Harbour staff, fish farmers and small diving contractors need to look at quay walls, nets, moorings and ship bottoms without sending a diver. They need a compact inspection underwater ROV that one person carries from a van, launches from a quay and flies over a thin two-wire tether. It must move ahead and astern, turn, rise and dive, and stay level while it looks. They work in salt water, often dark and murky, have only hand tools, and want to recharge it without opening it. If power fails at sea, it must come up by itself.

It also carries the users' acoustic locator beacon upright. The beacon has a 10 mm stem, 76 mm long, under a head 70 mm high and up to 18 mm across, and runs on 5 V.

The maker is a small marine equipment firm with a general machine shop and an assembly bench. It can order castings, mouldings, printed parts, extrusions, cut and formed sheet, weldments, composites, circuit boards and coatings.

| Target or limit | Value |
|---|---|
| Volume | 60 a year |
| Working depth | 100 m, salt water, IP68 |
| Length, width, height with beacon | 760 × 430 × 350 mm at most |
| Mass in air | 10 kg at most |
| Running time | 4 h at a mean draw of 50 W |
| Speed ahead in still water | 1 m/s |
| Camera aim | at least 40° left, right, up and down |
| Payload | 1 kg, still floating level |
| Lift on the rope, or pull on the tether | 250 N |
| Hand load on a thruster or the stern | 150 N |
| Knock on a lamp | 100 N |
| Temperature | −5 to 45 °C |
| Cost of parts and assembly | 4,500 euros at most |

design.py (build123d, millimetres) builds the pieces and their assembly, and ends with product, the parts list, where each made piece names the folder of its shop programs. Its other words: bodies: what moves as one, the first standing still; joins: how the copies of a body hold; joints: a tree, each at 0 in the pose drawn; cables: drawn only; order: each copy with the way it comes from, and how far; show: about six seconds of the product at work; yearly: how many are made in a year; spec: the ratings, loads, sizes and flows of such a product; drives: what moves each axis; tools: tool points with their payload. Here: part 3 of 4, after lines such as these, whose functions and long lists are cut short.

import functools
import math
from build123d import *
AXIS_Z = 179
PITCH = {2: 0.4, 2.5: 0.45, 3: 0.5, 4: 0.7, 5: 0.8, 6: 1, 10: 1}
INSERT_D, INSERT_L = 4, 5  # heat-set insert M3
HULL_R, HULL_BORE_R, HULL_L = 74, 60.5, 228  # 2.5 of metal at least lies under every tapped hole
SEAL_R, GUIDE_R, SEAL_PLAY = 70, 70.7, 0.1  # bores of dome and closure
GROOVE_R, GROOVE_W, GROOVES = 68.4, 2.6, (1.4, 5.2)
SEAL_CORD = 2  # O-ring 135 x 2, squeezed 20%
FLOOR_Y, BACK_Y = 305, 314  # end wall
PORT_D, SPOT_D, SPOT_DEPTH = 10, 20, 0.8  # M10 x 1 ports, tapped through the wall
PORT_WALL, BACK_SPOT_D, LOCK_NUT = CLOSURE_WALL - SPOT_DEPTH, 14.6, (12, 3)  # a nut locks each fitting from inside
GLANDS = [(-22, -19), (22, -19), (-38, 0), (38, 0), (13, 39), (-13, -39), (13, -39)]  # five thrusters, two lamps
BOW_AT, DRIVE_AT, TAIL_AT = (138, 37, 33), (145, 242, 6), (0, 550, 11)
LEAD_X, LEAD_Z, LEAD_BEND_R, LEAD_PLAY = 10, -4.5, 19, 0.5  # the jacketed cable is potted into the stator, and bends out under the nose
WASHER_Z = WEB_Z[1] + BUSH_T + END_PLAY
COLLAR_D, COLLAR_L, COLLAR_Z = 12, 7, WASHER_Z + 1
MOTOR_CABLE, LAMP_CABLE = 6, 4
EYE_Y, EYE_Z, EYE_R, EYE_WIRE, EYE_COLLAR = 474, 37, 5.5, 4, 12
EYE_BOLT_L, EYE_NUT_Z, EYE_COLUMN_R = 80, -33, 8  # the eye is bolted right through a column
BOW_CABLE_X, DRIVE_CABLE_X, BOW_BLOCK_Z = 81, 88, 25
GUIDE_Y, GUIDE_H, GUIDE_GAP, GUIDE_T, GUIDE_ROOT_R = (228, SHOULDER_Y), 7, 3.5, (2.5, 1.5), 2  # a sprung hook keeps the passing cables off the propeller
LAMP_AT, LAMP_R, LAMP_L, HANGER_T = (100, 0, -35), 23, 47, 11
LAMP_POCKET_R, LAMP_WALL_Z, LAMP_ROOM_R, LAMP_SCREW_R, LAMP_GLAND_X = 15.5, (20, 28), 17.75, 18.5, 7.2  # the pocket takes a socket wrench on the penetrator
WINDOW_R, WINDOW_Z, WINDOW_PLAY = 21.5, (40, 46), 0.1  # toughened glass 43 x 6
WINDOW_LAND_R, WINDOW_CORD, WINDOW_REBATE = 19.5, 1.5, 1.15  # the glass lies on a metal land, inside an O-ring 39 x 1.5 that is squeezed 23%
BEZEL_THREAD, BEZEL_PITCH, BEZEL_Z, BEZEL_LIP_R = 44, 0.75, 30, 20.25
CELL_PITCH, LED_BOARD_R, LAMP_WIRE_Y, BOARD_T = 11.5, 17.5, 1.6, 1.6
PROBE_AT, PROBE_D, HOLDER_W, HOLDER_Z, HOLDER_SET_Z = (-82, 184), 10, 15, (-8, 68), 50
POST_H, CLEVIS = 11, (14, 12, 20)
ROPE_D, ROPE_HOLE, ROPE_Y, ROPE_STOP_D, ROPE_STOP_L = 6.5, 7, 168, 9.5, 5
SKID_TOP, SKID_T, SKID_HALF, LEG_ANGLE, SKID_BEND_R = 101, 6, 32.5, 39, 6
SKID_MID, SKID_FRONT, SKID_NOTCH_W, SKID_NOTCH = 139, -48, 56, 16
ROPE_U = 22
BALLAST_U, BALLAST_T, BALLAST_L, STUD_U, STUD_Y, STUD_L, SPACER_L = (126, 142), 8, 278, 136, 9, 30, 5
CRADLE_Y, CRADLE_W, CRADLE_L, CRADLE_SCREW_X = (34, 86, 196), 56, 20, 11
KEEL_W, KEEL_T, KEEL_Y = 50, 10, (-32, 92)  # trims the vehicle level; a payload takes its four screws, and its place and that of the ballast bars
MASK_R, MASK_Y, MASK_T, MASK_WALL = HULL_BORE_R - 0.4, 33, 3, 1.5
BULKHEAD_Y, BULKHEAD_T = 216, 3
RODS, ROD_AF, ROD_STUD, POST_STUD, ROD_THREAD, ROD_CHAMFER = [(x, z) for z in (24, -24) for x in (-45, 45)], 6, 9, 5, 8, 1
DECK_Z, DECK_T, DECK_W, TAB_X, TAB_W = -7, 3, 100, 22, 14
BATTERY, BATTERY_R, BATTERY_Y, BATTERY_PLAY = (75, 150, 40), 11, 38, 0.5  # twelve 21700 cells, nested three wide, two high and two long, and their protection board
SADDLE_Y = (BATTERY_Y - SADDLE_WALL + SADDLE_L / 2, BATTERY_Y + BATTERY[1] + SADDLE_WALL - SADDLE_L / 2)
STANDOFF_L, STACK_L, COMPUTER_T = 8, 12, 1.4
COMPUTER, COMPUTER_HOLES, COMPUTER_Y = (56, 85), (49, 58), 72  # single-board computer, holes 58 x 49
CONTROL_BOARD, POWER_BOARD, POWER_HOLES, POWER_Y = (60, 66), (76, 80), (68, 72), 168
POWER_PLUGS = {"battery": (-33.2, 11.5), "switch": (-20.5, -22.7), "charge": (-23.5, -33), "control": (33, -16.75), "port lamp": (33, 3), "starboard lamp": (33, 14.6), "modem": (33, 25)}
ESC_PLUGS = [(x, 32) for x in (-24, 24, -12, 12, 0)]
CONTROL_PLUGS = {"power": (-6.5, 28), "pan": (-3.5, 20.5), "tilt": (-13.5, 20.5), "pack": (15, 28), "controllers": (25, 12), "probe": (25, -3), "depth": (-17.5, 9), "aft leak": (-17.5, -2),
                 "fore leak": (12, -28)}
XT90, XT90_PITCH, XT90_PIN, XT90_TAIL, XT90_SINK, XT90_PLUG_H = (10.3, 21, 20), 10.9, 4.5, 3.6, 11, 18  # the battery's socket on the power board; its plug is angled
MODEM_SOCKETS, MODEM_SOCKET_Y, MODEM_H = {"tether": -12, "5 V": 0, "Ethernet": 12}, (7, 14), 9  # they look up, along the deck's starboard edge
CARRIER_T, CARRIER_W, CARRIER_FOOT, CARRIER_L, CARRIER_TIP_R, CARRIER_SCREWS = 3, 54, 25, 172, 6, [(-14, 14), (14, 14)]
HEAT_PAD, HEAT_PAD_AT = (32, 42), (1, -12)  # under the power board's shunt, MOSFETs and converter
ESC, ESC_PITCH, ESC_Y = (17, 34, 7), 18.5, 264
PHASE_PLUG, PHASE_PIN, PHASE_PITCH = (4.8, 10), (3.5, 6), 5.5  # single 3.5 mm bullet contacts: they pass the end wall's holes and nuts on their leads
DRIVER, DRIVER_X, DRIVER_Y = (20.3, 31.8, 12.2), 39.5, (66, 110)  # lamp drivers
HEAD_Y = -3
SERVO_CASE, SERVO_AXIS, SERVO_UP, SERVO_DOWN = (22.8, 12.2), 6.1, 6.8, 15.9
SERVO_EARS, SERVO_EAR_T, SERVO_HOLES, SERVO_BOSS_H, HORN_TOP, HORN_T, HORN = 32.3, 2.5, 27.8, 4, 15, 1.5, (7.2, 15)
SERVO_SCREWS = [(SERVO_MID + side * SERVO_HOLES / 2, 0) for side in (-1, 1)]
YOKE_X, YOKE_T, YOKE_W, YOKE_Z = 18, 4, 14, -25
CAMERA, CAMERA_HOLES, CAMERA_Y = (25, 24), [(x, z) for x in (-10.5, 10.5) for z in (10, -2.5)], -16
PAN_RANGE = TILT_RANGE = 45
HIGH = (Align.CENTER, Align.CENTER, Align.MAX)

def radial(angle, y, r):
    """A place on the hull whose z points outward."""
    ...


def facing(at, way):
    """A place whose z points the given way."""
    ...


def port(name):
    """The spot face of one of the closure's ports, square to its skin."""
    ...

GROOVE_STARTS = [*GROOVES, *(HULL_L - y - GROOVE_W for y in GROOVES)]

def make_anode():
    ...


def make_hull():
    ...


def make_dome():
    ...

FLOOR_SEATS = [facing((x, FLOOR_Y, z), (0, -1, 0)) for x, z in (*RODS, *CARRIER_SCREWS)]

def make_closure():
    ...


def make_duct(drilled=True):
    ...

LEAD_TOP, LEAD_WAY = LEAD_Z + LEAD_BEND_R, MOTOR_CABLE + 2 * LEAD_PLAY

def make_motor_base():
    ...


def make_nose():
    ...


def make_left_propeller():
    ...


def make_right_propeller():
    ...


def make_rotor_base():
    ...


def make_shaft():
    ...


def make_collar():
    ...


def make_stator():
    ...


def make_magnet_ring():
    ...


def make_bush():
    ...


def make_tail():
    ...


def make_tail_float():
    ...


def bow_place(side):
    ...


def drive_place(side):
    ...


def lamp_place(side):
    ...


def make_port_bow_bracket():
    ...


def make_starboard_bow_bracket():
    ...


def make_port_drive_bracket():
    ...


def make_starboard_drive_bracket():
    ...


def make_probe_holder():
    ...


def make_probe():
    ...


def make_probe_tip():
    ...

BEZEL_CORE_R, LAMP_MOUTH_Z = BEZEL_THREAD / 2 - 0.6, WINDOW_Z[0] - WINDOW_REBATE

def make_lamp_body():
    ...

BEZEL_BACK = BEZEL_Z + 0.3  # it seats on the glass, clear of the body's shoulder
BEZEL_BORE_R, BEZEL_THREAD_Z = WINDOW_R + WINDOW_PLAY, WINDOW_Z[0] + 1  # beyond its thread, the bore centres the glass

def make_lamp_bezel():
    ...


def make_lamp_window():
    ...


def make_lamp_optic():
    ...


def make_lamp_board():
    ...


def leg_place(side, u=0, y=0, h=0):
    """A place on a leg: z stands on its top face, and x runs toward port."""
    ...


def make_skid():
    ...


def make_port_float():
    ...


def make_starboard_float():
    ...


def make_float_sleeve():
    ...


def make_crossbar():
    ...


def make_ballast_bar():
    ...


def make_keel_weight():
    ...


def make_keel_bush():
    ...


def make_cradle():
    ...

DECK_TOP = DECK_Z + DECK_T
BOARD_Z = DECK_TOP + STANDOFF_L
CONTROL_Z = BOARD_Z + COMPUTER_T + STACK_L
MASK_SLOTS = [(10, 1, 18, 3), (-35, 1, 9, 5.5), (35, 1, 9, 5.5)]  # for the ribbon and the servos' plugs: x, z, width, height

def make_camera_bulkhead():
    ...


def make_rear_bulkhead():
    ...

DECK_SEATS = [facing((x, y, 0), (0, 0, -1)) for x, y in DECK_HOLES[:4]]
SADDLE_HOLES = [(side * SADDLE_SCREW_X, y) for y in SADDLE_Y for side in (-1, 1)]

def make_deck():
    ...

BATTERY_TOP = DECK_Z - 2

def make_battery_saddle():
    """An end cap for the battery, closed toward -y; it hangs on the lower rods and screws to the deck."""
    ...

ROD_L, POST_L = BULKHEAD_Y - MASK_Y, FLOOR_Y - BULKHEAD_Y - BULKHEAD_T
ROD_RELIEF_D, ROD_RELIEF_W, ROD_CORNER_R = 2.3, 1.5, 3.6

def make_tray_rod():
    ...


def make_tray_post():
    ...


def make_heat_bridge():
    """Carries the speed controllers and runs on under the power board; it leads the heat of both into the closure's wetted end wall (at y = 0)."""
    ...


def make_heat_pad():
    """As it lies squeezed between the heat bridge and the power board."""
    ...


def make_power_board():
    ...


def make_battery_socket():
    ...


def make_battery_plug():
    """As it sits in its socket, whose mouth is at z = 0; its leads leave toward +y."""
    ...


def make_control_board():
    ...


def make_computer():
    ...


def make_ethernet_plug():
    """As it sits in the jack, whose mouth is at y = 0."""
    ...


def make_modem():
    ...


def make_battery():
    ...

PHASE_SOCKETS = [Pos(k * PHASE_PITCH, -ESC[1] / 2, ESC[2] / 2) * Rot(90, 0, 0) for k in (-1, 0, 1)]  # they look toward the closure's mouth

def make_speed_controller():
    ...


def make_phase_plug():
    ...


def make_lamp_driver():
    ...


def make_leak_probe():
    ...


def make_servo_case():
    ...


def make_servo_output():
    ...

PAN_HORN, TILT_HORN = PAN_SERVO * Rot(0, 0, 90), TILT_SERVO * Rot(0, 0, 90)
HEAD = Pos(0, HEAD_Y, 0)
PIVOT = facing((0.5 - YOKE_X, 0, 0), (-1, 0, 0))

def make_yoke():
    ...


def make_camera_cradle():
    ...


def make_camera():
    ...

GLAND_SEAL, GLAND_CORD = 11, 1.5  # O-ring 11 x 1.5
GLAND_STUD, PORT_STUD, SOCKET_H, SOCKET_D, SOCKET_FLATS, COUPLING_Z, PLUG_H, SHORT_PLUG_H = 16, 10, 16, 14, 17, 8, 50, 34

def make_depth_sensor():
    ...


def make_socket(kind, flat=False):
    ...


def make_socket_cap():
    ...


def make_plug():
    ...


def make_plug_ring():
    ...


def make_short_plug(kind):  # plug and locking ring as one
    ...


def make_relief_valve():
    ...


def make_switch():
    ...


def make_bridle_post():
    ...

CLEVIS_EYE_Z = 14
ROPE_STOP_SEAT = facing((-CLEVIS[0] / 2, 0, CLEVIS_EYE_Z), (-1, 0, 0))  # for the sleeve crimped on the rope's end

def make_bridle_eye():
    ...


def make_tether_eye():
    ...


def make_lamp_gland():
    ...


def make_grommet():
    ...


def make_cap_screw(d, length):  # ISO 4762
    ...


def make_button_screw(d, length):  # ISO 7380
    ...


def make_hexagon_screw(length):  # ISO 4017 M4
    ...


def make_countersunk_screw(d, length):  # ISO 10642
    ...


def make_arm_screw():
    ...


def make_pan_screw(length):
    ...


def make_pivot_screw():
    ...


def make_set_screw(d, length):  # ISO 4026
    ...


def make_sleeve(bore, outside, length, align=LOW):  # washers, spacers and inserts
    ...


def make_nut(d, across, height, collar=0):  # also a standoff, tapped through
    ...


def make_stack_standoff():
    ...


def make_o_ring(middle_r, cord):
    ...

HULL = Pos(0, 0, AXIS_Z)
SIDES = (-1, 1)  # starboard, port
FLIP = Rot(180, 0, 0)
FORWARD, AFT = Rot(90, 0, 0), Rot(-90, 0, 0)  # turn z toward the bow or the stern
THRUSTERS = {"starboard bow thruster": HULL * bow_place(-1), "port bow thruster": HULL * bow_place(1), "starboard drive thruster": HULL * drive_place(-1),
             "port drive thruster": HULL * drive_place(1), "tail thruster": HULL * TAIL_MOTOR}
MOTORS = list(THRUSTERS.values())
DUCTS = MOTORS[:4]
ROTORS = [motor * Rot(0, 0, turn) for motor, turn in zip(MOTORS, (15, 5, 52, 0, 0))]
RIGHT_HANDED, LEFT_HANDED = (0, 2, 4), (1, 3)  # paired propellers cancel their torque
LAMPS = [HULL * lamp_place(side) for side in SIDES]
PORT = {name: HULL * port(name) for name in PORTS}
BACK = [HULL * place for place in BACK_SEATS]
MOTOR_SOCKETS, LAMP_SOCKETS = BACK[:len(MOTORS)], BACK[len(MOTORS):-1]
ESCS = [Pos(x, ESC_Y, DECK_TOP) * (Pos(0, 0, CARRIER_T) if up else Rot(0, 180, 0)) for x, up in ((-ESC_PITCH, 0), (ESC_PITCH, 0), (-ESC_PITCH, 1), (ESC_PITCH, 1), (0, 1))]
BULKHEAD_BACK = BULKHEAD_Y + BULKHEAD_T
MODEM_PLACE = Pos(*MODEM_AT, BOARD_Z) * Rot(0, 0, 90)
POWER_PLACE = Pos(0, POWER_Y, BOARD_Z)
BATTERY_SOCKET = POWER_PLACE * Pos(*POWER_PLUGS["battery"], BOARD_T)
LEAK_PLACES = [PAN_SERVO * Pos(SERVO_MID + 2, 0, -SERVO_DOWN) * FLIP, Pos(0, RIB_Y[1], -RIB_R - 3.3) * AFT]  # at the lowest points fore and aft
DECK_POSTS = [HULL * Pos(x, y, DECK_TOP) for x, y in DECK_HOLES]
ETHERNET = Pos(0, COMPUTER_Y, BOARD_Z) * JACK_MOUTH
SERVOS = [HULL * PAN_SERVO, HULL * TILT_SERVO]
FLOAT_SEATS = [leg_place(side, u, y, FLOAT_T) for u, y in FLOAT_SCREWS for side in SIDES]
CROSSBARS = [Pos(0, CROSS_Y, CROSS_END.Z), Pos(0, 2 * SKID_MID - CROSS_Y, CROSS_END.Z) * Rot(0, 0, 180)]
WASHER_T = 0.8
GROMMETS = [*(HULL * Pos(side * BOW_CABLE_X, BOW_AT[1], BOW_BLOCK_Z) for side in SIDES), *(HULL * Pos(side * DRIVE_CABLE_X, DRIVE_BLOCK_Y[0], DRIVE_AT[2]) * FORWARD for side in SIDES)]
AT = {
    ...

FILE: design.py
    "Lock nut": [place * Pos(0, 0, -PORT_WALL) * FLIP for place in PORT.values()],
    "Port O-ring": [place * Pos(0, 0, 0.4 * GLAND_CORD) for place in (*BACK, *PORT.values())],
    "Socket": [PORT["tether"]],
    "Socket cap": [PORT["tether"]],
    "Probe socket": [PORT["probe"]],
    "Lamp socket": LAMP_SOCKETS,
    "Motor socket": MOTOR_SOCKETS,
    "Motor plug": MOTOR_SOCKETS,
    "Lamp plug": LAMP_SOCKETS,
    "Phase plug": [HULL * place * socket for place in ESCS for socket in PHASE_SOCKETS],
    "Grommet": GROMMETS,
    "Tray screw": [*(HULL * Pos(x, MASK_Y - MASK_T, z) * FORWARD for x, z in RODS), *(HULL * Pos(x, y, DECK_TOP) for x, y in SADDLE_HOLES),
                   *(HULL * place * Pos(0, 0, CARRIER_T) for place in FLOOR_SEATS[len(RODS):])],
    "Standoff": DECK_POSTS,
    "Stack standoff": [place * Pos(0, 0, STANDOFF_L + COMPUTER_T) for place in DECK_POSTS[:4]],
    "Deck screw": [HULL * Pos(0, 0, DECK_Z) * place for place in DECK_SEATS],
    "Board screw": [*(place * Pos(0, 0, -DECK_T) * FLIP for place in DECK_POSTS[4:]), *(place * Pos(0, 0, STANDOFF_L + BOARD_T) for place in DECK_POSTS[4:]),
                    *(place * Pos(0, 0, CONTROL_Z + BOARD_T - DECK_TOP) for place in DECK_POSTS[:4])],
    "Servo screw": [servo * Pos(x, y, SERVO_EAR_T) for servo in SERVOS for x, y in SERVO_SCREWS],
    "Camera screw": [HULL * HEAD * facing((x, CAMERA_Y - 1, z), (0, -1, 0)) for x, z in CAMERA_HOLES],

    "Horn screw": [servo * Pos(0, 0, HORN_TOP + YOKE_T - HORN_T) for servo in SERVOS],
}

if __name__ == "__main__":
    hull, dome, closure, tail, tail_float = make_hull(), make_dome(), make_closure(), make_tail(), make_tail_float()
    duct, motor_base, nose, right_propeller, left_propeller = make_duct(), make_motor_base(), make_nose(), make_right_propeller(), make_left_propeller()
    stator, magnet_ring, rotor_base, shaft, collar, bush = make_stator(), make_magnet_ring(), make_rotor_base(), make_shaft(), make_collar(), make_bush()
    lamp_body, lamp_bezel, lamp_window, lamp_optic, lamp_board, lamp_gland = make_lamp_body(), make_lamp_bezel(), make_lamp_window(), make_lamp_optic(), make_lamp_board(), make_lamp_gland()
    crossbar, ballast_bar, cradle, float_sleeve = make_crossbar(), make_ballast_bar(), make_cradle(), make_float_sleeve()
    tray_rod, tray_post, battery_saddle, speed_controller = make_tray_rod(), make_tray_post(), make_battery_saddle(), make_speed_controller()
    servo_case, servo_output, lamp_driver = make_servo_case(), make_servo_output(), make_lamp_driver()
    tether_socket, probe_socket, motor_socket, lamp_socket = make_socket("tether"), make_socket("probe"), make_socket("motor", flat=True), make_socket("lamp", flat=True)
    socket_cap, motor_plug, lamp_plug, phase_plug, grommet = make_socket_cap(), make_short_plug("motor"), make_short_plug("lamp"), make_phase_plug(), make_grommet()
    anode, keel_bush, leak_probe = make_anode(), make_keel_bush(), make_leak_probe()
    hull_ring, port_ring = make_o_ring((GROOVE_R + SEAL_R) / 2, SEAL_CORD), make_o_ring((GLAND_SEAL + GLAND_CORD) / 2, GLAND_CORD)
    window_ring, gland_ring = make_o_ring(WINDOW_LAND_R + WINDOW_CORD / 2, WINDOW_CORD), make_o_ring(4, 1)
    insert, washer, m5_washer, spacer = make_sleeve(3, INSERT_D, INSERT_L, HIGH), make_sleeve(4.3, 9, WASHER_T), make_sleeve(5.3, 10, 1), make_sleeve(5.3, 10, SPACER_L)
    m2x6, m25x6, m3x10, m3x14, m3x16 = make_cap_screw(2, 6), make_button_screw(2.5, 6), make_cap_screw(3, 10), make_cap_screw(3, 14), make_cap_screw(3, 16)
    m4x10, m4x12, m4x16, m4x25, m4x30 = make_cap_screw(4, 10), make_cap_screw(4, 12), make_cap_screw(4, 16), make_cap_screw(4, 25), make_cap_screw(4, 30)
    button_m3x8, button_m4x8, float_screw = make_button_screw(3, 8), make_button_screw(4, 8), make_countersunk_screw(4, 45)
    hexagon_m4x10, hexagon_m4x12 = make_hexagon_screw(10), make_hexagon_screw(12)
    arm_screw, servo_screw, camera_screw = make_arm_screw(), make_pan_screw(7), make_pan_screw(6)
    collar_screw, probe_screw, ballast_screw = make_set_screw(3, 4), make_set_screw(3, 8), make_countersunk_screw(5, STUD_L)
    m4_nut, m5_nut, m10_nut, lock_nut = make_nut(4, 7, 3.2, 1.8), make_nut(5, 8, 4.7, 1.5), make_nut(10, 16, 5), make_nut(PORT_D, *LOCK_NUT)
    standoff, stack_standoff, deck_screw = make_nut(2.5, 5, STANDOFF_L), make_stack_standoff(), make_countersunk_screw(2.5, 6)
    hull_rings = [HULL * Pos(0, y + GROOVE_W / 2, 0) * AFT for y in GROOVE_STARTS]
    window_places = [lamp * Pos(0, 0, sum(WINDOW_Z) / 2) for lamp in LAMPS]
    gland_places = [lamp * Pos(LAMP_GLAND_X, 0, LAMP_WALL_Z[0]) * FLIP for lamp in LAMPS]
    probe_place = HULL * Pos(*PROBE_AT, HOLDER_Z[1])
    assembly = Compound(children=[
        HULL * closure,  # Rear closure-1
        HULL * hull,  # Hull-1
        HULL * dome,  # Dome-1
        *[place * anode for place in AT["Anode"]],  # Anode
        *[place * hull_ring for place in hull_rings[::2]],  # Hull O-ring
        *[place * hull_ring for place in hull_rings[1::2]],  # Backup O-ring
        HULL * tail,  # Tail-1
        HULL * tail_float,  # Tail float-1
        HULL * Pos(0, EYE_Y, EYE_Z) * make_tether_eye(),  # Tether eye-1
        *[place * duct for place in DUCTS],  # Duct
        *[place * motor_base for place in MOTORS],  # Motor base
        *[place * nose for place in MOTORS],  # Nose cone
        *[place * stator for place in MOTORS],  # Motor stator
        *[place * bush for place in AT["Bush"]],  # Bush
        *[place * magnet_ring for place in ROTORS],  # Motor rotor
        *[place * rotor_base for place in ROTORS],  # Rotor base
        *[place * shaft for place in ROTORS],  # Shaft
        *[place * Pos(0, 0, WASHER_Z) * m5_washer for place in ROTORS],  # Thrust washer
        *[place * Pos(0, 0, COLLAR_Z) * collar for place in ROTORS],  # Collar
        *[ROTORS[k] * right_propeller for k in RIGHT_HANDED],  # Right propeller
        *[ROTORS[k] * left_propeller for k in LEFT_HANDED],  # Left propeller
        HULL * make_starboard_bow_bracket(),  # Starboard bow bracket-1
        HULL * make_port_bow_bracket(),  # Port bow bracket-1
        HULL * make_starboard_drive_bracket(),  # Starboard drive bracket-1
        HULL * make_port_drive_bracket(),  # Port drive bracket-1
        *[place * grommet for place in AT["Grommet"]],  # Grommet
        *[place * lamp_body for place in LAMPS],  # Lamp body
        *[place * Pos(0, 0, LAMP_WALL_Z[1]) * lamp_board for place in LAMPS],  # Lamp board
        *[place * Pos(0, 0, LAMP_WALL_Z[1] + BOARD_T) * lamp_optic for place in LAMPS],  # Lamp optic
        *[place * lamp_window for place in window_places],  # Lamp window
        *[place * Pos(0, 0, WINDOW_Z[0] - WINDOW_REBATE / 2) * window_ring for place in LAMPS],  # Window O-ring
        *[place * lamp_bezel for place in LAMPS],  # Lamp bezel
        *[place * lamp_gland for place in gland_places],  # Lamp penetrator
        *[place * Pos(0, 0, 0.4) * gland_ring for place in gland_places],  # Lamp O-ring
        HULL * make_probe_holder(),  # Probe holder-1
        probe_place * make_probe(),  # Probe-1
        probe_place * make_probe_tip(),  # Probe tip-1
        *[place * motor_socket for place in AT["Motor socket"]],  # Motor socket
        *[place * motor_plug for place in AT["Motor plug"]],  # Motor plug
        *[place * lamp_socket for place in AT["Lamp socket"]],  # Lamp socket
        *[place * lamp_plug for place in AT["Lamp plug"]],  # Lamp plug
        BACK[-1] * make_depth_sensor(),  # Depth sensor-1
        *[place * m10_nut for place in AT["Penetrator nut"]],  # Penetrator nut
        *[place * lock_nut for place in AT["Lock nut"]],  # Lock nut
        *[place * port_ring for place in AT["Port O-ring"]],  # Port O-ring
        *[place * tether_socket for place in AT["Socket"]],  # Socket
        *[place * probe_socket for place in AT["Probe socket"]],  # Probe socket
        *[place * socket_cap for place in AT["Socket cap"]],  # Socket cap
        PORT["probe"] * make_plug(),  # Probe plug-1
        PORT["probe"] * make_plug_ring(),  # Plug ring-1
        PORT["vent"] * make_relief_valve(),  # Relief valve-1
        PORT["switch"] * make_switch(),  # Main switch-1
        PORT["post"] * make_bridle_post(),  # Bridle post-1
        PORT["post"] * Pos(0, 0, POST_H) * make_bridle_eye(),  # Bridle eye-1
        Pos(0, 0, 0) * make_skid(),  # Skid-1
        *[Pos(0, y, SKID_TOP) * cradle for y in CRADLE_Y],  # Cradle
        leg_place(-1) * make_starboard_float(),  # Starboard float-1
        leg_place(1) * make_port_float(),  # Port float-1
        *[place * float_sleeve for place in AT["Float sleeve"]],  # Float sleeve
        *[place * crossbar for place in CROSSBARS],  # Crossbar
        *[leg_place(side, sum(BALLAST_U) / 2, SKID_MID, -SKID_T - BALLAST_T / 2) * Rot(0, 0, 90 - 90 * side) * ballast_bar for side in SIDES],  # Ballast bar
        Pos(0, sum(KEEL_Y) / 2, SKID_TOP - SKID_T - KEEL_T / 2) * make_keel_weight(),  # Keel weight-1
        *[place * keel_bush for place in AT["Keel bush"]],  # Keel bush
        HULL * Pos(0, FLOOR_Y, DECK_TOP) * make_heat_bridge(),  # Heat bridge-1
        HULL * POWER_PLACE * Pos(*HEAT_PAD_AT, CARRIER_T - STANDOFF_L) * make_heat_pad(),  # Heat pad-1
        *[HULL * place * speed_controller for place in ESCS],  # Speed controller
        *[place * phase_plug for place in AT["Phase plug"]],  # Phase plug
        *[HULL * Pos(x, FLOOR_Y, z) * FORWARD * tray_post for x, z in RODS],  # Tray post
        HULL * Pos(0, BULKHEAD_BACK, 0) * FORWARD * make_rear_bulkhead(),  # Rear bulkhead-1
        *[HULL * Pos(x, BULKHEAD_Y, z) * FORWARD * tray_rod for x, z in RODS],  # Tray rod
        HULL * Pos(0, 0, DECK_Z) * make_deck(),  # Deck-1
        *[HULL * Pos(0, y, 0) * Rot(0, 0, turn) * battery_saddle for y, turn in zip(SADDLE_Y, (0, 180))],  # Battery saddle
        HULL * Pos(0, BATTERY_Y, BATTERY_TOP - BATTERY[2] / 2) * make_battery(),  # Battery-1
        *[HULL * Pos(DRIVER_X, y, DECK_TOP) * lamp_driver for y in DRIVER_Y],  # Lamp driver
        HULL * Pos(0, COMPUTER_Y, BOARD_Z) * make_computer(),  # Computer-1
        HULL * ETHERNET * make_ethernet_plug(),  # Ethernet plug-1
        HULL * Pos(0, COMPUTER_Y, CONTROL_Z) * make_control_board(),  # Control board-1
        HULL * POWER_PLACE * make_power_board(),  # Power board-1
        HULL * BATTERY_SOCKET * make_battery_socket(),  # Battery socket-1
        HULL * BATTERY_SOCKET * Pos(0, 0, XT90[2]) * make_battery_plug(),  # Battery plug-1
        HULL * MODEM_PLACE * make_modem(),  # Tether interface-1
        *[HULL * place * leak_probe for place in LEAK_PLACES],  # Leak probe
        HULL * make_camera_bulkhead(),  # Camera bulkhead-1
        *[place * servo_case for place in SERVOS],  # Servo case
        *[HULL * place * servo_output for place in (PAN_HORN, TILT_HORN)],  # Servo output
        HULL * HEAD * make_yoke(),  # Camera yoke-1
        HULL * HEAD * make_camera_cradle(),  # Camera cradle-1
        HULL * HEAD * Pos(0, CAMERA_Y, 0) * FORWARD * make_camera(),  # Camera-1
        HULL * HEAD * PIVOT * make_pivot_screw(),  # Pivot screw-1
        *[place * arm_screw for place in AT["Arm screw"]],  # Arm screw
        *[place * m3x14 for place in AT["Nose screw"]],  # Nose screw
        *[place * insert for place in AT["Nose insert"]],  # Nose insert
        *[place * insert for place in AT["Pad insert"]],  # Pad insert
        *[place * m3x10 for place in AT["Pad screw"]],  # Pad screw
        *[place * collar_screw for place in AT["Collar screw"]],  # Collar screw
        *[place * button_m3x8 for place in AT["Propeller screw"]],  # Propeller screw
        *[place * insert for place in AT["Insert"]],  # Insert
        *[place * hexagon_m4x10 for place in AT["Dome screw"]],  # Dome screw
        *[place * button_m4x8 for place in AT["Closure screw"]],  # Closure screw
        *[place * button_m4x8 for place in AT["Tail screw"]],  # Tail screw
        *[place * m4x25 for place in AT["Tail side screw"]],  # Tail side screw
        *[place * m4x12 for place in AT["Bracket screw"]],  # Bracket screw
        *[place * m3x16 for place in AT["Lamp screw"]],  # Lamp screw
        *[place * probe_screw for place in AT["Probe screw"]],  # Probe screw
        *[place * washer for place in AT["Washer"]],  # Washer
        *[place * m4x10 for place in AT["Anode screw"]],  # Anode screw
        *[place * m4x30 for place in AT["Keel screw"]],  # Keel screw
        *[place * m4x16 for place in AT["Skid screw"]],  # Skid screw
        *[place * hexagon_m4x12 for place in AT["Accessory screw"]],  # Accessory screw
        *[place * float_screw for place in AT["Float screw"]],  # Float screw
        *[place * m4_nut for place in AT["Float nut"]],  # Float nut
        *[place * ballast_screw for place in AT["Ballast screw"]],  # Ballast screw
        *[place * spacer for place in AT["Ballast spacer"]],  # Ballast spacer
        *[place * m5_washer for place in AT["Ballast washer"]],  # Ballast washer
        *[place * m5_nut for place in AT["Ballast nut"]],  # Ballast nut
        *[place * m5_washer for place in AT["Eye washer"]],  # Eye washer
        *[place * m5_nut for place in AT["Eye nut"]],  # Eye nut
        *[place * button_m3x8 for place in AT["Tray screw"]],  # Tray screw
        *[place * standoff for place in AT["Standoff"]],  # Standoff
        *[place * stack_standoff for place in AT["Stack standoff"]],  # Stack standoff
        *[place * deck_screw for place in AT["Deck screw"]],  # Deck screw
        *[place * m25x6 for place in AT["Board screw"]],  # Board screw
        *[place * servo_screw for place in AT["Servo screw"]],  # Servo screw
        *[place * camera_screw for place in AT["Camera screw"]],  # Camera screw
        *[place * m2x6 for place in AT["Horn screw"]],  # Horn screw
    ])


def spot(place, *at):
    """A point of a place, in the hull's frame."""
    return tuple((place * Pos(*at)).position)


def way(place, sign=1):
    return [round(sign * v, 5) for v in place.z_axis.direction]


def copies(name, first, count=1):
    return [f"{name}-{first + k}" for k in range(count)]


def put(name, towards, travel=30):
    return {"put": [name] if isinstance(name, str) else name, "from": towards, "travel": travel}


def fit(name, first=1, count=None, travel=20):
    """Steps for small parts that go in along their own axes; parallel ones share a step."""
    steps = {}
    for k in range(first, first + (count or len(AT[name]) - first + 1)):
        steps.setdefault(tuple(way(AT[name][k - 1])), []).append(f"{name}-{k}")
    return [put(names, list(towards), travel) for towards, names in steps.items()]


def group(name, first, *steps):
    return {"group": name, "steps": [{"put": [first]}, *steps]}


def propeller_of(k):
    return f"Right propeller-{RIGHT_HANDED.index(k) + 1}" if k in RIGHT_HANDED else f"Left propeller-{LEFT_HANDED.index(k) + 1}"


def rotor_copies(k):
    return [*(f"{name}-{k + 1}" for name in ("Motor rotor", "Rotor base", "Shaft", "Thrust washer", "Collar", "Collar screw")), propeller_of(k), *copies("Propeller screw", 2 * k + 1, 2)]


def motor_steps(k):
    n, nose, stern = k + 1, way(MOTORS[k]), way(MOTORS[k], -1)
    return [group(f"rotor {n}", f"Rotor base-{n}", put(f"Shaft-{n}", stern, 45), put(f"Motor rotor-{n}", nose, 45)),
            group(f"motor {n}", f"Motor base-{n}", *fit("Nose insert", 2 * k + 1, 2), put(f"Motor stator-{n}", stern, 40), *fit("Bush", 2 * k + 1, 2), put(f"@rotor {n}", stern, 45),
                  put(f"Thrust washer-{n}", nose), put(f"Collar-{n}", nose), *fit("Collar screw", n, 1), put(propeller_of(k), stern), *fit("Propeller screw", 2 * k + 1, 2),
                  put(f"Nose cone-{n}", nose), *fit("Nose screw", 2 * k + 1, 2, 35))]


def thruster_steps(k):
    n = k + 1
    return [group(f"thruster {n}", f"Duct-{n}", *fit("Pad insert", 4 * k + 1, 4), put(f"@motor {n}", way(MOTORS[k]), 40), *fit("Arm screw", 3 * k + 1, 3))]


def side_steps(k):
    """Lamp, bow bracket and drive bracket of one side, each built aside."""
    n, name, out = k + 1, ("Starboard", "Port")[k], [SIDES[k], 0, 0]
    return [group(f"lamp penetrator {n}", f"Lamp penetrator-{n}", put(f"Lamp O-ring-{n}", BOW, 12)),
            group(f"lamp {n}", f"Lamp body-{n}", put(f"@lamp penetrator {n}", STERN, 40), put(f"Lamp board-{n}", BOW), put(f"Lamp optic-{n}", BOW), put(f"Window O-ring-{n}", BOW, 10),
                  put(f"Lamp window-{n}", BOW), put(f"Lamp bezel-{n}", BOW)),
            group(f"bow unit {n}", f"{name} bow bracket-1", *fit("Grommet", n, 1), put(f"@lamp {n}", BOW), *fit("Lamp screw", 2 * k + 1, 2, 18), put(f"@thruster {n}", out, 50), *fit("Pad screw", 4 * k + 1, 4, 30)),
            group(f"drive unit {n}", f"{name} drive bracket-1", *fit("Grommet", n + 2, 1), put(f"@thruster {n + 2}", out, 50), *fit("Pad screw", 4 * k + 9, 4, 35))]


def cable(d, finish, corners, on=(), bend=4):
    """A cable along corners in the hull's frame, each rounded with a radius of `bend` diameters where there is room; its first corners may lie `on` moving bodies."""
    points = [Vector(p) + Vector(0, 0, AXIS_Z) for p in corners]
    ways = [(b - a).normalized() for a, b in zip(points, points[1:])]
    lengths = [(b - a).length for a, b in zip(points, points[1:])]
    wanted = [0, *(bend * d * math.tan(math.radians(a.get_angle(b)) / 2) for a, b in zip(ways, ways[1:])), 0]
    share = [min(1, length / max(a + b, 1e-9)) for length, a, b in zip(lengths, wanted, wanted[1:])]
    bodies = [*on, *["hull"] * len(points)]
    marks = [(points[0], ways[0], bodies[0])]
    for k in range(1, len(points) - 1):
        cut = wanted[k] * min(share[k - 1], share[k])
        marks += [(points[k] - ways[k - 1] * cut, ways[k - 1], bodies[k]), (points[k] + ways[k] * cut, ways[k], bodies[k])]
    marks.append((points[-1], ways[-1], bodies[-1]))
    marks = [mark for mark, after in zip(marks, [*marks[1:], None]) if not after or (mark[0] - after[0]).length > 1]
    return {"d": d, "finish": finish, "through": [[body, [round(v, 2) for v in p], [round(v, 3) for v in w]] for p, w, body in marks]}


def lead(d, colours, corners, **more):
    """Cores that run side by side."""
    steps = [0.72 * d * (k - (len(colours) - 1) / 2) for k in range(len(colours))]
    points, aside = [Vector(p) for p in corners], Vector(1, 1, 1)
    first, last = (aside - end * aside.dot(end) for end in ((points[1] - points[0]).normalized(), (points[-1] - points[-2]).normalized()))  # the ends stay on their terminals
    shifts = [first, *[aside] * (len(points) - 2), last]
    return [cable(d, f"{colour} plastic", [p + shift * step for p, shift in zip(points, shifts)], **more) for colour, step in zip(colours, steps)]


def lane(side, angle, y, r):
    return spot(radial(side * angle, y, r), 0, 0, 0)


def gland_end(k, reach):
    return GLANDS[k][0], reach, GLANDS[k][1]


def on_power(at, height=0):
    return at[0], POWER_Y + at[1], BOARD_Z + BOARD_T + height


def on_control(name, height=0):
    x, y = CONTROL_PLUGS[name]
    return x, COMPUTER_Y + y, CONTROL_Z + BOARD_T + height


def into_power(name, height):
    return [on_power(POWER_PLUGS[name], height), on_power(POWER_PLUGS[name])]


def into_control(name, height):
    return [on_control(name, height), on_control(name)]


def out_of_port(name, reach=8, stud=GLAND_STUD):
    return [spot(port(name), 0, 0, -stud), spot(port(name), 0, 0, -stud - reach)]


def out_of_stator(place):
    return [spot(place, LEAD_X, 0, LEAD_Z), spot(place, LEAD_X, 0, LEAD_TOP)]


GLAND_OUT, GLAND_IN = BACK_Y + SHORT_PLUG_H, BACK_Y - GLAND_STUD
LOOP_Y, MOTOR_BEND = GLAND_OUT + LEAD_BEND_R + 2, LEAD_BEND_R / MOTOR_CABLE
ESC_BACK, PHASE_LOOP_Y = ESC_Y + ESC[1] / 2, ESC_Y - ESC[1] / 2 - PHASE_PLUG[1] - 10
BATTERY_END = BATTERY_Y + BATTERY[1]
TWO_CORES, PHASE_CORES, SERVO_CORES = ("red", "black"), ("blue", "green", "white"), ("#f07818", "#d8401c", "#5a3420")
BOW, STERN, UP, DOWN = [0, -1, 0], [0, 1, 0], [0, 0, 1], [0, 0, -1]


def side_cables(k):
    s = SIDES[k]
    bow_x, drive_x, lamp_x = s * BOW_CABLE_X, s * DRIVE_CABLE_X, s * (LAMP_AT[0] - LAMP_GLAND_X)
    lamp_plug, y, top = ("starboard lamp", "port lamp")[k], DRIVER_Y[k], DECK_TOP + DRIVER[2]
    return [cable(MOTOR_CABLE, "black rubber", [*out_of_stator(bow_place(s)), (bow_x, BOW_AT[1], 52), (bow_x, BOW_AT[1], -44), lane(s, 120, 100, 82), lane(s, 120, ROPE_Y, 84.5), lane(s, 121.5, GUIDE_Y[0] - 8, 80.2),
                                                lane(s, 122, 262, 80.2), lane(s, 124, 316, 69.5), lane(s, 124, LOOP_Y, 68), gland_end(k, LOOP_Y), gland_end(k, GLAND_OUT)], bend=MOTOR_BEND),
            cable(MOTOR_CABLE, "black rubber", [*out_of_stator(drive_place(s)), (drive_x, 224, DRIVE_AT[2]), (drive_x, 298, DRIVE_AT[2]), (s * 84, 322, -14), (s * 67, LOOP_Y, -27),
                                                gland_end(k + 2, LOOP_Y), gland_end(k + 2, GLAND_OUT)], bend=MOTOR_BEND),
            cable(LAMP_CABLE, "black rubber", [spot(lamp_place(s), LAMP_GLAND_X, 0, LAMP_WALL_Z[1] - 1), (lamp_x, 24, LAMP_AT[2]), (s * 88, 58, -50), lane(s, 126, 115, 82), lane(s, 126, ROPE_Y, 83.5),
                                               lane(s, 127, GUIDE_Y[0] - 8, 80), lane(s, 127, 262, 80), lane(s, 131, 316, 68), lane(s, 133, LOOP_Y - 5, 66), gland_end(k + 5, LOOP_Y - 5), gland_end(k + 5, GLAND_OUT)]),
            *(cable(1.2, colour, [spot(lamp_place(s), LAMP_GLAND_X, at, LAMP_WALL_Z[1] - 1), spot(lamp_place(s), LAMP_GLAND_X, at, LAMP_WALL_Z[1] + BOARD_T + 0.5)])
              for colour, at in (("red plastic", LAMP_WIRE_Y), ("black plastic", -LAMP_WIRE_Y))),
            *lead(1.4, TWO_CORES, [gland_end(k + 5, GLAND_IN), gland_end(k + 5, 284 + 6 * k), (22 + 8 * k, 268, -30 + 6 * k), (38, 252, -16 + 5 * k), (53, 236, 5 * k + 3), (53, 205, 5 * k + 3),
                                   (54.5, 180, 10 + 5 * k), (54.5, y + 24, 10 + 5 * k), (DRIVER_X + 6, y + 10, top + 11), (DRIVER_X + 6, y + 10, top)]),
            *lead(1.2, (*TWO_CORES, "white"), [*into_power(lamp_plug, 26 + 6 * k)[::-1], (40 - k, 152, 32 + 5.5 * k), (DRIVER_X - 5 + 4 * (1 - k), y + 4, top + 17 + 4 * k),
                                               (DRIVER_X - 5, y - 10, top + 10), (DRIVER_X - 5, y - 10, top)])]


def controller_cables(k):
    """The motor's three leads run forward past their controller and turn back into it; supply and pulses come to its rear end, for the lower two round the heat bridge's edge."""
    (x, _, z), (gland_x, gland_z) = spot(ESCS[k], 0, 0, ESC[2] / 2), GLANDS[k]
    side, lower = math.copysign(1, x), z < DECK_TOP
    level = z - 15 if lower else z + 15
    wires = []
    for j, colour in zip((-1, 0, 1), PHASE_CORES):
        at, to = gland_x + 2.3 * j - 0.5, x + PHASE_PITCH * j
        climb = [(at, 272, level)] if abs(gland_x) > CARRIER_W / 2 else []
        wires.append(cable(2.2, f"{colour} plastic", [(at, GLAND_IN, gland_z), (at, GLAND_IN - 6, gland_z), *climb, (to, 248, level), (to, PHASE_LOOP_Y, level), (to, PHASE_LOOP_Y, z),
                                                     (to, PHASE_LOOP_Y + 10, z)], bend=3.2))
    edge, plug_x, turn = side * (CARRIER_W / 2 + 8), ESC_PLUGS[k][0], ESC_BACK + 9
    supply = [(edge, turn, z), (edge, 250, z), (edge - 4 * side, 232, 30)] if lower else [(x, turn, 25), (plug_x, 250, 26), (plug_x, 228, 36)]
    pulse_x, pulse_y = x - 6 * side, ESC_BACK + 14 + k % 2 * 1.5
    pulses = [(side * (CARRIER_W / 2 + 3), pulse_y, z), (side * (CARRIER_W / 2 + 3), pulse_y, 30)] if lower else [(pulse_x, pulse_y, 30)]
    return [*wires, *lead(2.4, TWO_CORES, [(x, ESC_BACK, z), (x, turn, z), *supply, (plug_x, 214, 38.5), on_power(ESC_PLUGS[k], 33), on_power(ESC_PLUGS[k])], bend=3.2),
            cable(1.2, "white plastic", [(pulse_x, ESC_BACK, z), (pulse_x, pulse_y, z), *pulses, (1.5 * k, 240, 45), (1.5 * k, 150, 46),
                                         *(Vector(p) + (0, 2 * k - 5, 0) for p in into_control("controllers", 26))])]


ROPE_R = HULL_R + ROPE_D / 2 + 0.2
bridle = [{"d": ROPE_D, "finish": "black rope", "through": [
    ["hull", list(spot(leg_place(-1, ROPE_U, ROPE_Y), 0, 0, -SKID_T - 3)), way(leg_place(-1))],
    *(["hull", list(spot(HULL * radial(a, ROPE_Y, ROPE_R), 0, 0, 0)), [math.cos(math.radians(a)), 0, -math.sin(math.radians(a))]] for a in range(-120, 121, 30)),
    ["hull", list(spot(leg_place(1, ROPE_U, ROPE_Y), 0, 0, -SKID_T - 3)), way(leg_place(1), -1)]]},
    cable(ROPE_D, "black rope", [(0, ROPE_Y, ROPE_R + 3), (8, 235, 94), spot(port("post"), 24, 0, POST_H + CLEVIS_EYE_Z), spot(port("post"), -6, 0, POST_H + CLEVIS_EYE_Z)], bend=2.6),
    cable(ROPE_D + 2.5, "black rope", [(-6, ROPE_Y, ROPE_R + 1.3), (6, ROPE_Y, ROPE_R + 1.3)]),  # the splice
    cable(ROPE_D + 2, "black rope", [(0, ROPE_Y, ROPE_R + 3), (1.2, ROPE_Y + 10, ROPE_R + 5)]),
    cable(ROPE_D + 6, "black plastic", [spot(port("post"), CLEVIS[0] / 2 + x, 0, POST_H + CLEVIS_EYE_Z) for x in (0.5, 3)]),  # a cable tie keeps the rope in the eye
    cable(ROPE_STOP_D - 0.5, "aluminium", [spot(port("post") * Pos(0, 0, POST_H) * ROPE_STOP_SEAT, 0, 0, -z) for z in (0, ROPE_STOP_L)]),  # the crimped stop sleeve
    *(cable(2 * ROPE_D, "black rope", [spot(HULL.inverse() * leg_place(side, ROPE_U, ROPE_Y), 0, 0, -SKID_T - h) for h in (0.2, 11)]) for side in SIDES)]  # stopper knots, drawn plain


def to_servo_plug(name, side):
    """Through the mask, then along the control board's edge to its rear end, clear of the compass."""
    x, z = side * (MASK_SLOTS[2][0] - 1), MASK_SLOTS[2][1]
    return [(x, 20, z), (x, 44, z), (x, 44, 36), (x, on_control(name)[1] - 8, 36), *into_control(name, 18)]


def out_of_modem(name):
    """Up from a socket, and inboard over the rod."""
    x, y, z = spot(MODEM_PLACE, MODEM_SOCKETS[name], sum(MODEM_SOCKET_Y) / 2, MODEM_H)
    return [(x, y, z), (x, y, 23.5), (x + 17, y, 40)]


def battery_lead(colour, aside, x, z):
    """From the angled plug down behind the power board, and into the pack's rear end."""
    start, y = spot(BATTERY_SOCKET, aside, XT90[1] / 2, XT90[2] + XT90_PLUG_H - 4), BULKHEAD_Y - 3.5
    down = start[0] - 2.7
    return cable(4.6, colour, [start, (start[0], start[1] + 4, start[2]), (down, y, start[2]), (down, y, z), (x, y, z), (x, BATTERY_END, z)], bend=3.1)


SERVO_LEAD = (SERVO_AXIS, 0, 4 - SERVO_DOWN)
RIBBON_X, RIBBON_Y = MASK_SLOTS[0][0], HEAD_Y + CAMERA_Y - 2.3

A4 = {"material": "stainless steel 316", "finish": "stainless steel"}
ALUMINIUM, BLACK_ANODISED, GREEN, BLACK = "aluminium 6061-T6", "black anodised", "#6fd544 paint", "black plastic"
MOTOR = "flooded brushless outrunner motor 2810, 9 teeth, 12 poles, 300 KV, 14.8 V 22 A, sensorless, frameless, with potted 6 mm cable"
SERVO = "hobby servo micro 13 g, metal gears, 0.18 N m, with potentiometer and horn"
PROBE, PLUG = "acoustic locator beacon, 5 V, 100 m", "underwater cable plug, 5 pins, keys 90 degrees apart, rewirable, with locking ring"


def thread(male, d, start, end, pitch=None):
    return {"male": male, "d": d, "pitch": pitch or PITCH[d], "from": [0, 0, start], "to": [0, 0, end]}


def made(folder, material, finish, **more):
    return {"folder": folder, "material": material, "finish": finish, **more}


def bought(name, material, finish, grams, *threads):
    return {"bought": name, "material": material, "finish": finish, "grams": grams, **({"threads": list(threads)} if threads else {})}


def standard(name):
    return {"bought": name, **A4}


def rod_threads(length, stud):
    return [thread(True, 3, -ROD_RELIEF_W, -stud), thread(False, 3, length, length - ROD_THREAD)]


PORT_THREAD, GLAND_THREAD = thread(True, PORT_D, 0, -PORT_STUD), thread(True, PORT_D, 0, -GLAND_STUD)
SOCKET_THREADS, RING_THREAD = (GLAND_THREAD, thread(True, SOCKET_D, COUPLING_Z, SOCKET_H, 1)), thread(False, SOCKET_D, COUPLING_Z + 2, SOCKET_H, 1)
THRUST_TORQUE, PEAK_TORQUE, THRUSTER_RPM, SERVO_TORQUE, SERVO_SPEED = 0.25, 0.5, 3600, 0.18, 500
HAND, KNOCK, LIFT = 150, 100, 250  # N; lifted with a jerk, it pulls three times its weight
HEAD_AT = [0, HEAD_Y, AXIS_Z]

product = {
    "name": "Compact inspection underwater ROV",
    "yearly": 60,
    "pieces": {
        "Hull": made("hull", ALUMINIUM, GREEN),
        "Rear closure": made("rear_closure", ALUMINIUM, GREEN),
        "Dome": made("dome", "PC", "clear"),
        "Tail": made("tail", "PA12", GREEN),
        "Tail float": made("tail_float", "foam", "dark grey foam"),  # all three floats are rigid closed-cell polyurethane that bears 100 m
        "Duct": made("duct", "PC", BLACK),
        "Motor base": made("motor_base", "PA12", BLACK),
        "Nose cone": made("nose_cone", "PA12", BLACK),
        "Right propeller": made("right_propeller", "PA12", "#5aa9f0 plastic"),
        "Left propeller": made("left_propeller", "PA12", "#5aa9f0 plastic"),
        "Rotor base": made("rotor_base", ALUMINIUM, BLACK_ANODISED),
        "Shaft": made("shaft", "stainless steel 316", "stainless steel"),
        "Collar": made("collar", "stainless steel 316", "stainless steel"),
        "Starboard bow bracket": made("starboard_bow_bracket", "PA12", BLACK),
        "Port bow bracket": made("port_bow_bracket", "PA12", BLACK),
        "Starboard drive bracket": made("starboard_drive_bracket", "PA12", BLACK),
        "Port drive bracket": made("port_drive_bracket", "PA12", BLACK),
        "Probe holder": made("probe_holder", "PA12", BLACK),
        "Lamp body": made("lamp_body", ALUMINIUM, BLACK_ANODISED, threads=[thread(True, BEZEL_THREAD, BEZEL_Z + 2, LAMP_MOUTH_Z - 0.5, BEZEL_PITCH)]),
        "Lamp bezel": made("lamp_bezel", ALUMINIUM, BLACK_ANODISED, threads=[thread(False, BEZEL_THREAD, BEZEL_BACK, BEZEL_THREAD_Z - 1, BEZEL_PITCH)]),
        "Lamp board": made("lamp_board", "FR4", "white plastic"),
        "Bridle eye": made("bridle_eye", ALUMINIUM, BLACK_ANODISED),
        "Skid": made("skid", "ABS", BLACK),
        "Cradle": made("cradle", "acetal (POM)", BLACK),
        "Starboard float": made("starboard_float", "foam", "#2b2c2e matt foam"),
        "Port float": made("port_float", "foam", "#2b2c2e matt foam"),
        "Float sleeve": made("float_sleeve", ALUMINIUM, BLACK_ANODISED),
        "Crossbar": made("crossbar", ALUMINIUM, BLACK_ANODISED),

        "Ballast bar": made("ballast_bar", "stainless steel 316", "black paint"),
        "Keel weight": made("keel_weight", "stainless steel 316", "black paint"),
        "Heat bridge": made("heat_bridge", "aluminium 1050-H14", "aluminium"),
        "Tray post": made("tray_post", ALUMINIUM, "aluminium", threads=rod_threads(POST_L, POST_STUD)),
        "Tray rod": made("tray_rod", ALUMINIUM, "aluminium", threads=rod_threads(ROD_L, ROD_STUD)),
        "Rear bulkhead": made("rear_bulkhead", "ABS", BLACK),
        "Deck": made("deck", "ABS", BLACK),
        "Battery saddle": made("battery_saddle", "PA12", BLACK),
        "Camera bulkhead": made("camera_bulkhead", "PA12", BLACK),
        "Camera yoke": made("camera_yoke", "PA12", BLACK),
        "Camera cradle": made("camera_cradle", "PA12", "#2e3033 plastic"),
        "Power board": made("power_board", "FR4", "green plastic"),
        "Control board": made("control_board", "FR4", "green plastic"),
        "Lamp window": bought("sight glass disc 43 x 6, toughened borosilicate", "glass", "clear", 19.4),
        "Anode": bought("sacrificial disc anode 19 x 8, for an M4 screw", "zinc", "zinc", 14),
        "Keel bush": bought("insulating shoulder bush M4, 6 x 8, flange 10 x 3.2", "glass-epoxy laminate", BLACK, 0.6),
        "Heat pad": bought("thermal gap pad 32 x 42 x 6, very soft, insulating, 5 W/mK", "silicone", "grey rubber", 22),
        "Motor stator": bought(MOTOR, "steel and copper, potted in epoxy", "copper", 40),
        "Motor rotor": bought(MOTOR, "stainless steel ring, magnets in epoxy", "stainless steel", 27),
        "Bush": bought("flanged plain bush 5 x 7 x 5, flange 11, plastic", "acetal (POM) with PTFE", "dark grey plastic", 0.22),
        "Speed controller": bought("reversible brushless speed controller ESC, 7 to 26 V, 30 A, potted, with three 3.5 mm bullet sockets", "aluminium, FR4", "blue plastic", 16),
        "Lamp driver": bought("constant-current LED driver module, buck-boost, 9 to 30 V in, 500 mA to 32 V, PWM input, potted", "pa6, glass-filled", BLACK, 16),
        "Phase plug": bought("bullet contact 3.5 mm, 40 A, sleeved, on its socket's lead", "brass, gold-plated", "yellow plastic", 0.7),
        "Battery": bought("lithium-ion battery pack 4S3P, 21700 cells of 5 Ah and 25 A, 14.8 V 15 Ah, 75 A (100 A for 10 s), protection board with thermistor and balancer, second thermistor on a lead",
                          "lithium cells in PVC", "blue plastic", 910),
        "Battery socket": bought("XT90 connector for circuit boards, upright, keyed, 45 A (90 A peak)", "pa6, brass pins", "yellow plastic", 7),
        "Battery plug": bought("XT90 plug, angled, keyed, 45 A (90 A peak), on 6 mm2 leads", "pa6, brass sockets", "yellow plastic", 10),
        "Computer": bought("single-board computer 85 x 56, 5 V 1.5 A, Ethernet, camera port", "FR4", "green plastic", 48),
        "Ethernet plug": bought("RJ45 plug on its lead", "PC", "clear", 2),
        "Tether interface": bought("two-wire Ethernet tether interface module, 5 V 0.3 A", "FR4", "blue plastic", 14),
        "Leak probe": bought("sponge leak sensor, self-adhesive", "FR4", BLACK, 0.3),
        "Camera": bought("camera module 1080p, 25 x 24, with lens and ribbon", "FR4", "black plastic", 4),
        "Servo case": bought(SERVO, "pa6, glass-filled", "#22307a plastic", 12.7),
        "Servo output": bought(SERVO, "brass", "white plastic", 1.1, thread(False, 2, HORN_TOP, HORN_TOP - 5)),
        "Lamp optic": bought("seven-cell LED reflector optic 35 mm, metallised, self-adhesive", "PC", "chrome", 2),
        "Probe": bought(PROBE, "acetal", BLACK, 22),
        "Probe tip": bought(PROBE, "polyurethane", "#ece2da plastic", 18),
        "Motor socket": bought("underwater bulkhead socket, 3 pins, keys 120 degrees apart, 25 A, M10 x 1 with flat, with 100 mm leads", "anodised aluminium", BLACK_ANODISED, 10, *SOCKET_THREADS),
        "Motor plug": bought("short underwater cable plug, 3 pins, keys 120 degrees apart, 25 A, rewirable, with locking ring and seal", "polyurethane", BLACK, 8, RING_THREAD),
        "Lamp socket": bought("underwater bulkhead socket, 2 pins, keys 150 degrees apart, 5 A, M10 x 1 with flat, with leads", "anodised aluminium", BLACK_ANODISED, 9, *SOCKET_THREADS),
        "Lamp plug": bought("short underwater cable plug, 2 pins, keys 150 degrees apart, 5 A, rewirable, with locking ring and seal", "polyurethane", BLACK, 7, RING_THREAD),
        "Lamp penetrator": bought("potted cable penetrator M6, for 4 mm cable", "anodised aluminium", BLACK_ANODISED, 2, thread(True, 6, 0, -7)),
        "Depth sensor": bought("depth and temperature sensor 30 bar, I2C, 3.3 V, M10 x 1", "anodised aluminium", "red anodised", 7, GLAND_THREAD),
        "Socket": bought("underwater bulkhead socket, 4 pins, keys 60 degrees apart, 5 A, M10 x 1, with leads", "anodised aluminium", BLACK_ANODISED, 9, *SOCKET_THREADS),  # tether or charger
        "Probe socket": bought("underwater bulkhead socket, 5 pins, keys 90 degrees apart, 2 A, M10 x 1, with leads", "anodised aluminium", BLACK_ANODISED, 9, *SOCKET_THREADS),
        "Socket cap": bought("cap for the underwater socket, with its seal and lanyard", "pa6", "#4f8fe8 plastic", 2, thread(False, SOCKET_D, COUPLING_Z + 0.5, SOCKET_H, 1)),
        "Probe plug": bought(PLUG, "polyurethane", BLACK, 8),
        "Plug ring": bought(PLUG, "pa6", "#4f8fe8 plastic", 1.5, RING_THREAD),
        "Relief valve": bought("pressure relief valve M10 x 1, opens at 0.3 bar, with vacuum test port", "anodised aluminium", BLACK_ANODISED, 8, PORT_THREAD),
        "Main switch": bought("sealed rotary switch, 26 V 5 A, M10 x 1", "stainless steel 316", "stainless steel", 16, PORT_THREAD),  # knob and body as one
        "Bridle post": bought("blank penetrator M10 x 1 with M5 stud", "stainless steel 316", "stainless steel", 17, PORT_THREAD, thread(True, 5, POST_H, POST_H + 6)),
        "Tether eye": bought("eye bolt M5 x 80 with collar, A4", "stainless steel 316", "stainless steel", 18, thread(True, 5, 25 - EYE_BOLT_L, -EYE_BOLT_L)),
        "Lock nut": bought("panel nut M10 x 1, 12 across flats, 3 thick", "brass, nickel-plated", "nickel", 1.4, thread(False, PORT_D, 0, LOCK_NUT[1])),
        "Grommet": bought("push-in cable grommet 6 x 8", "silicone", "#cfdbe0 rubber", 0.4),
        "Hull O-ring": {"bought": "ORING 135x2", "material": "rubber NBR", "finish": "black rubber"},
        "Backup O-ring": {"bought": "ORING 135x2", "material": "rubber FKM", "finish": "#63c23f rubber"},  # a second seal, in a groove of its own
        "Port O-ring": {"bought": "ORING 11x1.5", "material": "rubber NBR", "finish": "black rubber"},
        "Window O-ring": {"bought": "ORING 39x1.5", "material": "rubber NBR", "finish": "black rubber"},
        "Lamp O-ring": {"bought": "ORING 7x1", "material": "rubber NBR", "finish": "black rubber"},
        "Arm screw": bought("countersunk thread-forming screw 3 x 10, A4", "stainless steel 316", "stainless steel", 0.6, thread(True, 3, -1.5, -10, -1.3)),
        **{name: bought(f"pan-head thread-forming screw 2 x {length}", "stainless steel 316", "stainless steel", 0.2, thread(True, 2, 0, -length, -0.9)) for name, length in (("Servo screw", 7), ("Camera screw", 6))},
        "Pivot screw": bought("shoulder screw 4 x 5, M3", "stainless steel 316", "stainless steel", 1.4, thread(True, 3, 0, -4)),
        "Ballast spacer": bought("round spacer M5 x 5, plain, outside 10", "anodised aluminium", BLACK_ANODISED, 0.8),
        "Standoff": bought("hexagon standoff M2.5 x 8, female-female, 5 across flats, brass", "brass", "brass", 1.1, thread(False, 2.5, 0, STANDOFF_L)),
        "Stack standoff": bought("male-female hexagon standoff M2.5 x 12 + 6, 5 across flats, brass", "brass", "brass", 2.2, thread(True, 2.5, 0, -6), thread(False, 2.5, STACK_L, STACK_L - 7)),
        "Tray screw": {"bought": "ISO7380 M3x8", "finish": "blackened steel"},
        "Penetrator nut": {"bought": "ISO4035 M10x1", "material": "aluminium", "finish": "aluminium"},
        # The hull's fittings with their nuts, the bridle eye and the screws in the rotors go in with thread lock, stainless screws in aluminium with jointing compound; neither is drawn
        **{name: standard(size) for size, names in {
            "INSERT M3x5": ("Nose insert", "Pad insert", "Insert"), "ISO7089 M5": ("Thrust washer", "Ballast washer", "Eye washer"), "ISO7089 M4": ("Washer",), "ISO4762 M2x6": ("Horn screw",),
            "ISO7380 M2.5x6": ("Board screw",), "ISO10642 M2.5x6": ("Deck screw",), "ISO4762 M3x10": ("Pad screw",), "ISO4762 M3x14": ("Nose screw",), "ISO4762 M3x16": ("Lamp screw",),
            "ISO4762 M4x10": ("Anode screw",), "ISO4762 M4x12": ("Bracket screw",), "ISO4017 M4x12": ("Accessory screw",), "ISO4762 M4x30": ("Keel screw",),
            "ISO4762 M4x16": ("Skid screw",), "ISO4762 M4x25": ("Tail side screw",), "ISO7380 M3x8": ("Propeller screw",), "ISO7380 M4x8": ("Tail screw", "Closure screw"),
            "ISO4017 M4x10": ("Dome screw",), "ISO10642 M4x45": ("Float screw",), "ISO4026 M3x4": ("Collar screw",), "ISO4026 M3x8": ("Probe screw",),
            "ISO10511 M4": ("Float nut",), "ISO7040 M5": ("Ballast nut", "Eye nut"), "ISO10642 M5x30": ("Ballast screw",)}.items() for name in names},
    },
    "bodies": {"hull": [], **{f"{name} rotor": rotor_copies(k) for k, name in enumerate(THRUSTERS)},
               "yoke": ["Camera yoke-1", *copies("Servo output", 1, 2), *copies("Horn screw", 1, 2)],
               "camera": ["Camera cradle-1", "Camera-1", "Servo case-2", "Pivot screw-1", "Insert-2", *copies("Servo screw", 3, 2), *copies("Camera screw", 1, 4)]},
    "joins": [
        *([f"Bush-{k + 1}", f"Motor base-{k // 2 + 1}", "press"] for k in range(len(AT["Bush"]))),
        # The inserts are knurled and set in hot; they are drawn plain, at the size of their holes
        *([f"Nose insert-{k + 1}", f"Motor base-{k // 2 + 1}", "press"] for k in range(len(AT["Nose insert"]))),
        *([f"Pad insert-{k + 1}", f"Duct-{k // 4 + 1}", "press"] for k in range(len(AT["Pad insert"]))),
        *([f"Insert-{k + 1}", host, "press"] for k, host in enumerate(["Probe holder-1", "Camera cradle-1", *["Battery saddle-1"] * 2, *["Battery saddle-2"] * 2])),
        *([f"Float sleeve-{k + 1}", f"{('Starboard', 'Port')[k % 2]} float-1", "press"] for k in range(len(FLOAT_SEATS))),
        *([f"Grommet-{k + 1}", f"{name} bracket-1", "press"] for k, name in enumerate(["Starboard bow", "Port bow", "Starboard drive", "Port drive"])),
        # Stators, magnet rings and the tail float are bonded with epoxy. Lamp boards and speed controllers lie on thermal tape, and optics, lamp drivers and
        # leak probes on double-sided tape, so that each can be changed
        *([f"{a}-{n}", f"{b}-{n}", how] for n in range(1, len(MOTORS) + 1) for a, b, how in (("Motor stator", "Motor base", "glue"), ("Motor rotor", "Rotor base", "glue"), ("Shaft", "Rotor base", "press"))),
        *([f"{a}-{n}", f"{b}-{n}", "glue"] for n in (1, 2) for a, b in (("Lamp board", "Lamp body"), ("Lamp optic", "Lamp board"))),
        *([name, "Heat bridge-1", "glue"] for name in copies("Speed controller", 1, len(ESCS))),
        *([name, "Deck-1", "glue"] for name in copies("Lamp driver", 1, 2)), ["Leak probe-1", "Servo case-1", "glue"], ["Leak probe-2", "Rear closure-1", "glue"], ["Tail float-1", "Tail-1", "glue"],
        ["Heat pad-1", "Heat bridge-1", "glue"],  # by its own tacky face
        ["Battery socket-1", "Power board-1", "solder"], ["Battery plug-1", "Battery socket-1", "press"],
        *([f"Phase plug-{k + 1}", f"Speed controller-{k // 3 + 1}", "press"] for k in range(len(AT["Phase plug"]))), ["Ethernet plug-1", "Computer-1", "snap"],
    ],
    "joints": [
        *({"name": name, "type": "hinge", "on": "hull", "moves": f"{name} rotor", "at": list(place.position), "axis": way(place)} for name, place in THRUSTERS.items()),
        {"name": "camera pan", "type": "hinge", "on": "hull", "moves": "yoke", "at": HEAD_AT, "axis": UP, "range": [-PAN_RANGE, PAN_RANGE]},
        {"name": "camera tilt", "type": "hinge", "on": "yoke", "moves": "camera", "at": HEAD_AT, "axis": [1, 0, 0], "range": [-TILT_RANGE, TILT_RANGE]},
    ],
    "drives": [
        *({"joint": name, "by": [f"Motor stator-{k + 1}", f"Motor rotor-{k + 1}"], "rated": THRUST_TORQUE, "peak": PEAK_TORQUE, "speed": 6 * THRUSTER_RPM} for k, name in enumerate(THRUSTERS)),
        {"joint": "camera pan", "by": ["Servo case-1", "Servo output-1"], "rated": SERVO_TORQUE / 3, "peak": SERVO_TORQUE, "speed": SERVO_SPEED},
        {"joint": "camera tilt", "by": ["Servo output-2", "Servo case-2"], "rated": SERVO_TORQUE / 3, "peak": SERVO_TORQUE, "speed": SERVO_SPEED},
    ],
    "tools": [{"on": "Camera-1", "at": [0, HEAD_Y + CAMERA_Y - 5, AXIS_Z], "payload_kg": 0},
              {"on": "Cradle-2", "at": [0, CRADLE_Y[1], SKID_TOP - SKID_T], "payload_kg": 1}],  # where the ballast that it replaces has its centre
    # Rails
    #   Battery, 14.8 V, 75 A (100 A for 10 s): pack with its protection board > XT90 > power board, where the rail parts into three, each behind its own fuse.
    #   Thrusters, 14.8 V: 60 A fuse > shunt > two MOSFETs, which start softly > five 20 A blade fuses > XT30 > 30 A speed controllers > bullet contacts > 25 A sockets and plugs > motors. A motor takes 7.9 A
    #     at its rated torque and 15.7 A at its peak: 39 A and 79 A for five. The control board reads the shunt and holds the mean to 45 A, which is 15 A a cell. It also reads a thermistor in the pack and
    #     one on the power board, and takes the thrust down from 50 C to none at 60 C in the pack, and from 75 to 85 C on the board. Main switch and control board must both allow the MOSFETs; the
    #     watchdog drops them one second after the link is lost, and the rail's voltage is read back. Commutation is sensorless: no encoders, no brakes.
    #   Switched, 14.8 V, 3.8 A at most: 5 A fuse straight from the pack > sealed main switch > 5 V converter and lamp drivers. A thruster fault leaves it running.
    #   Charge, from a 16.8 V 4 A CC/CV charger: two pins of the tether socket, the only one that its plug enters > 5 A fuse > ideal diode (20 mV) > pack, which ends at 4.2 V a cell.
    #     The pins are dead unless the charger is on them; the relief valve vents the hull.
    #   Lamps, 0.8 A each from the switched rail: two constant-current drivers, dimmed by the control board > 0.5 A at 20 V > sockets and plugs > lamp boards, each with a thermal cut-out.
    #   5 V, 5 A, of which 3.9 A are taken at most: converter > tether interface (0.3 A, by its own red and black lead) and control board > two servos (0.8 A each at stall), probe socket (0.1 A),
    #     and, through the stacking socket, the computer (1.5 A) with its camera (0.3 A). The grey lead from the computer to the tether interface carries Ethernet only.
    #   3.3 V, 0.1 A: control board's regulator > controller, attitude sensor, depth sensor, both thermistors and both leak probes. Its pulse outputs reach the speed controllers and the servos.
    "cables": [
        *bridle, *side_cables(0), *side_cables(1), *(wire for k in range(len(ESCS)) for wire in controller_cables(k)),
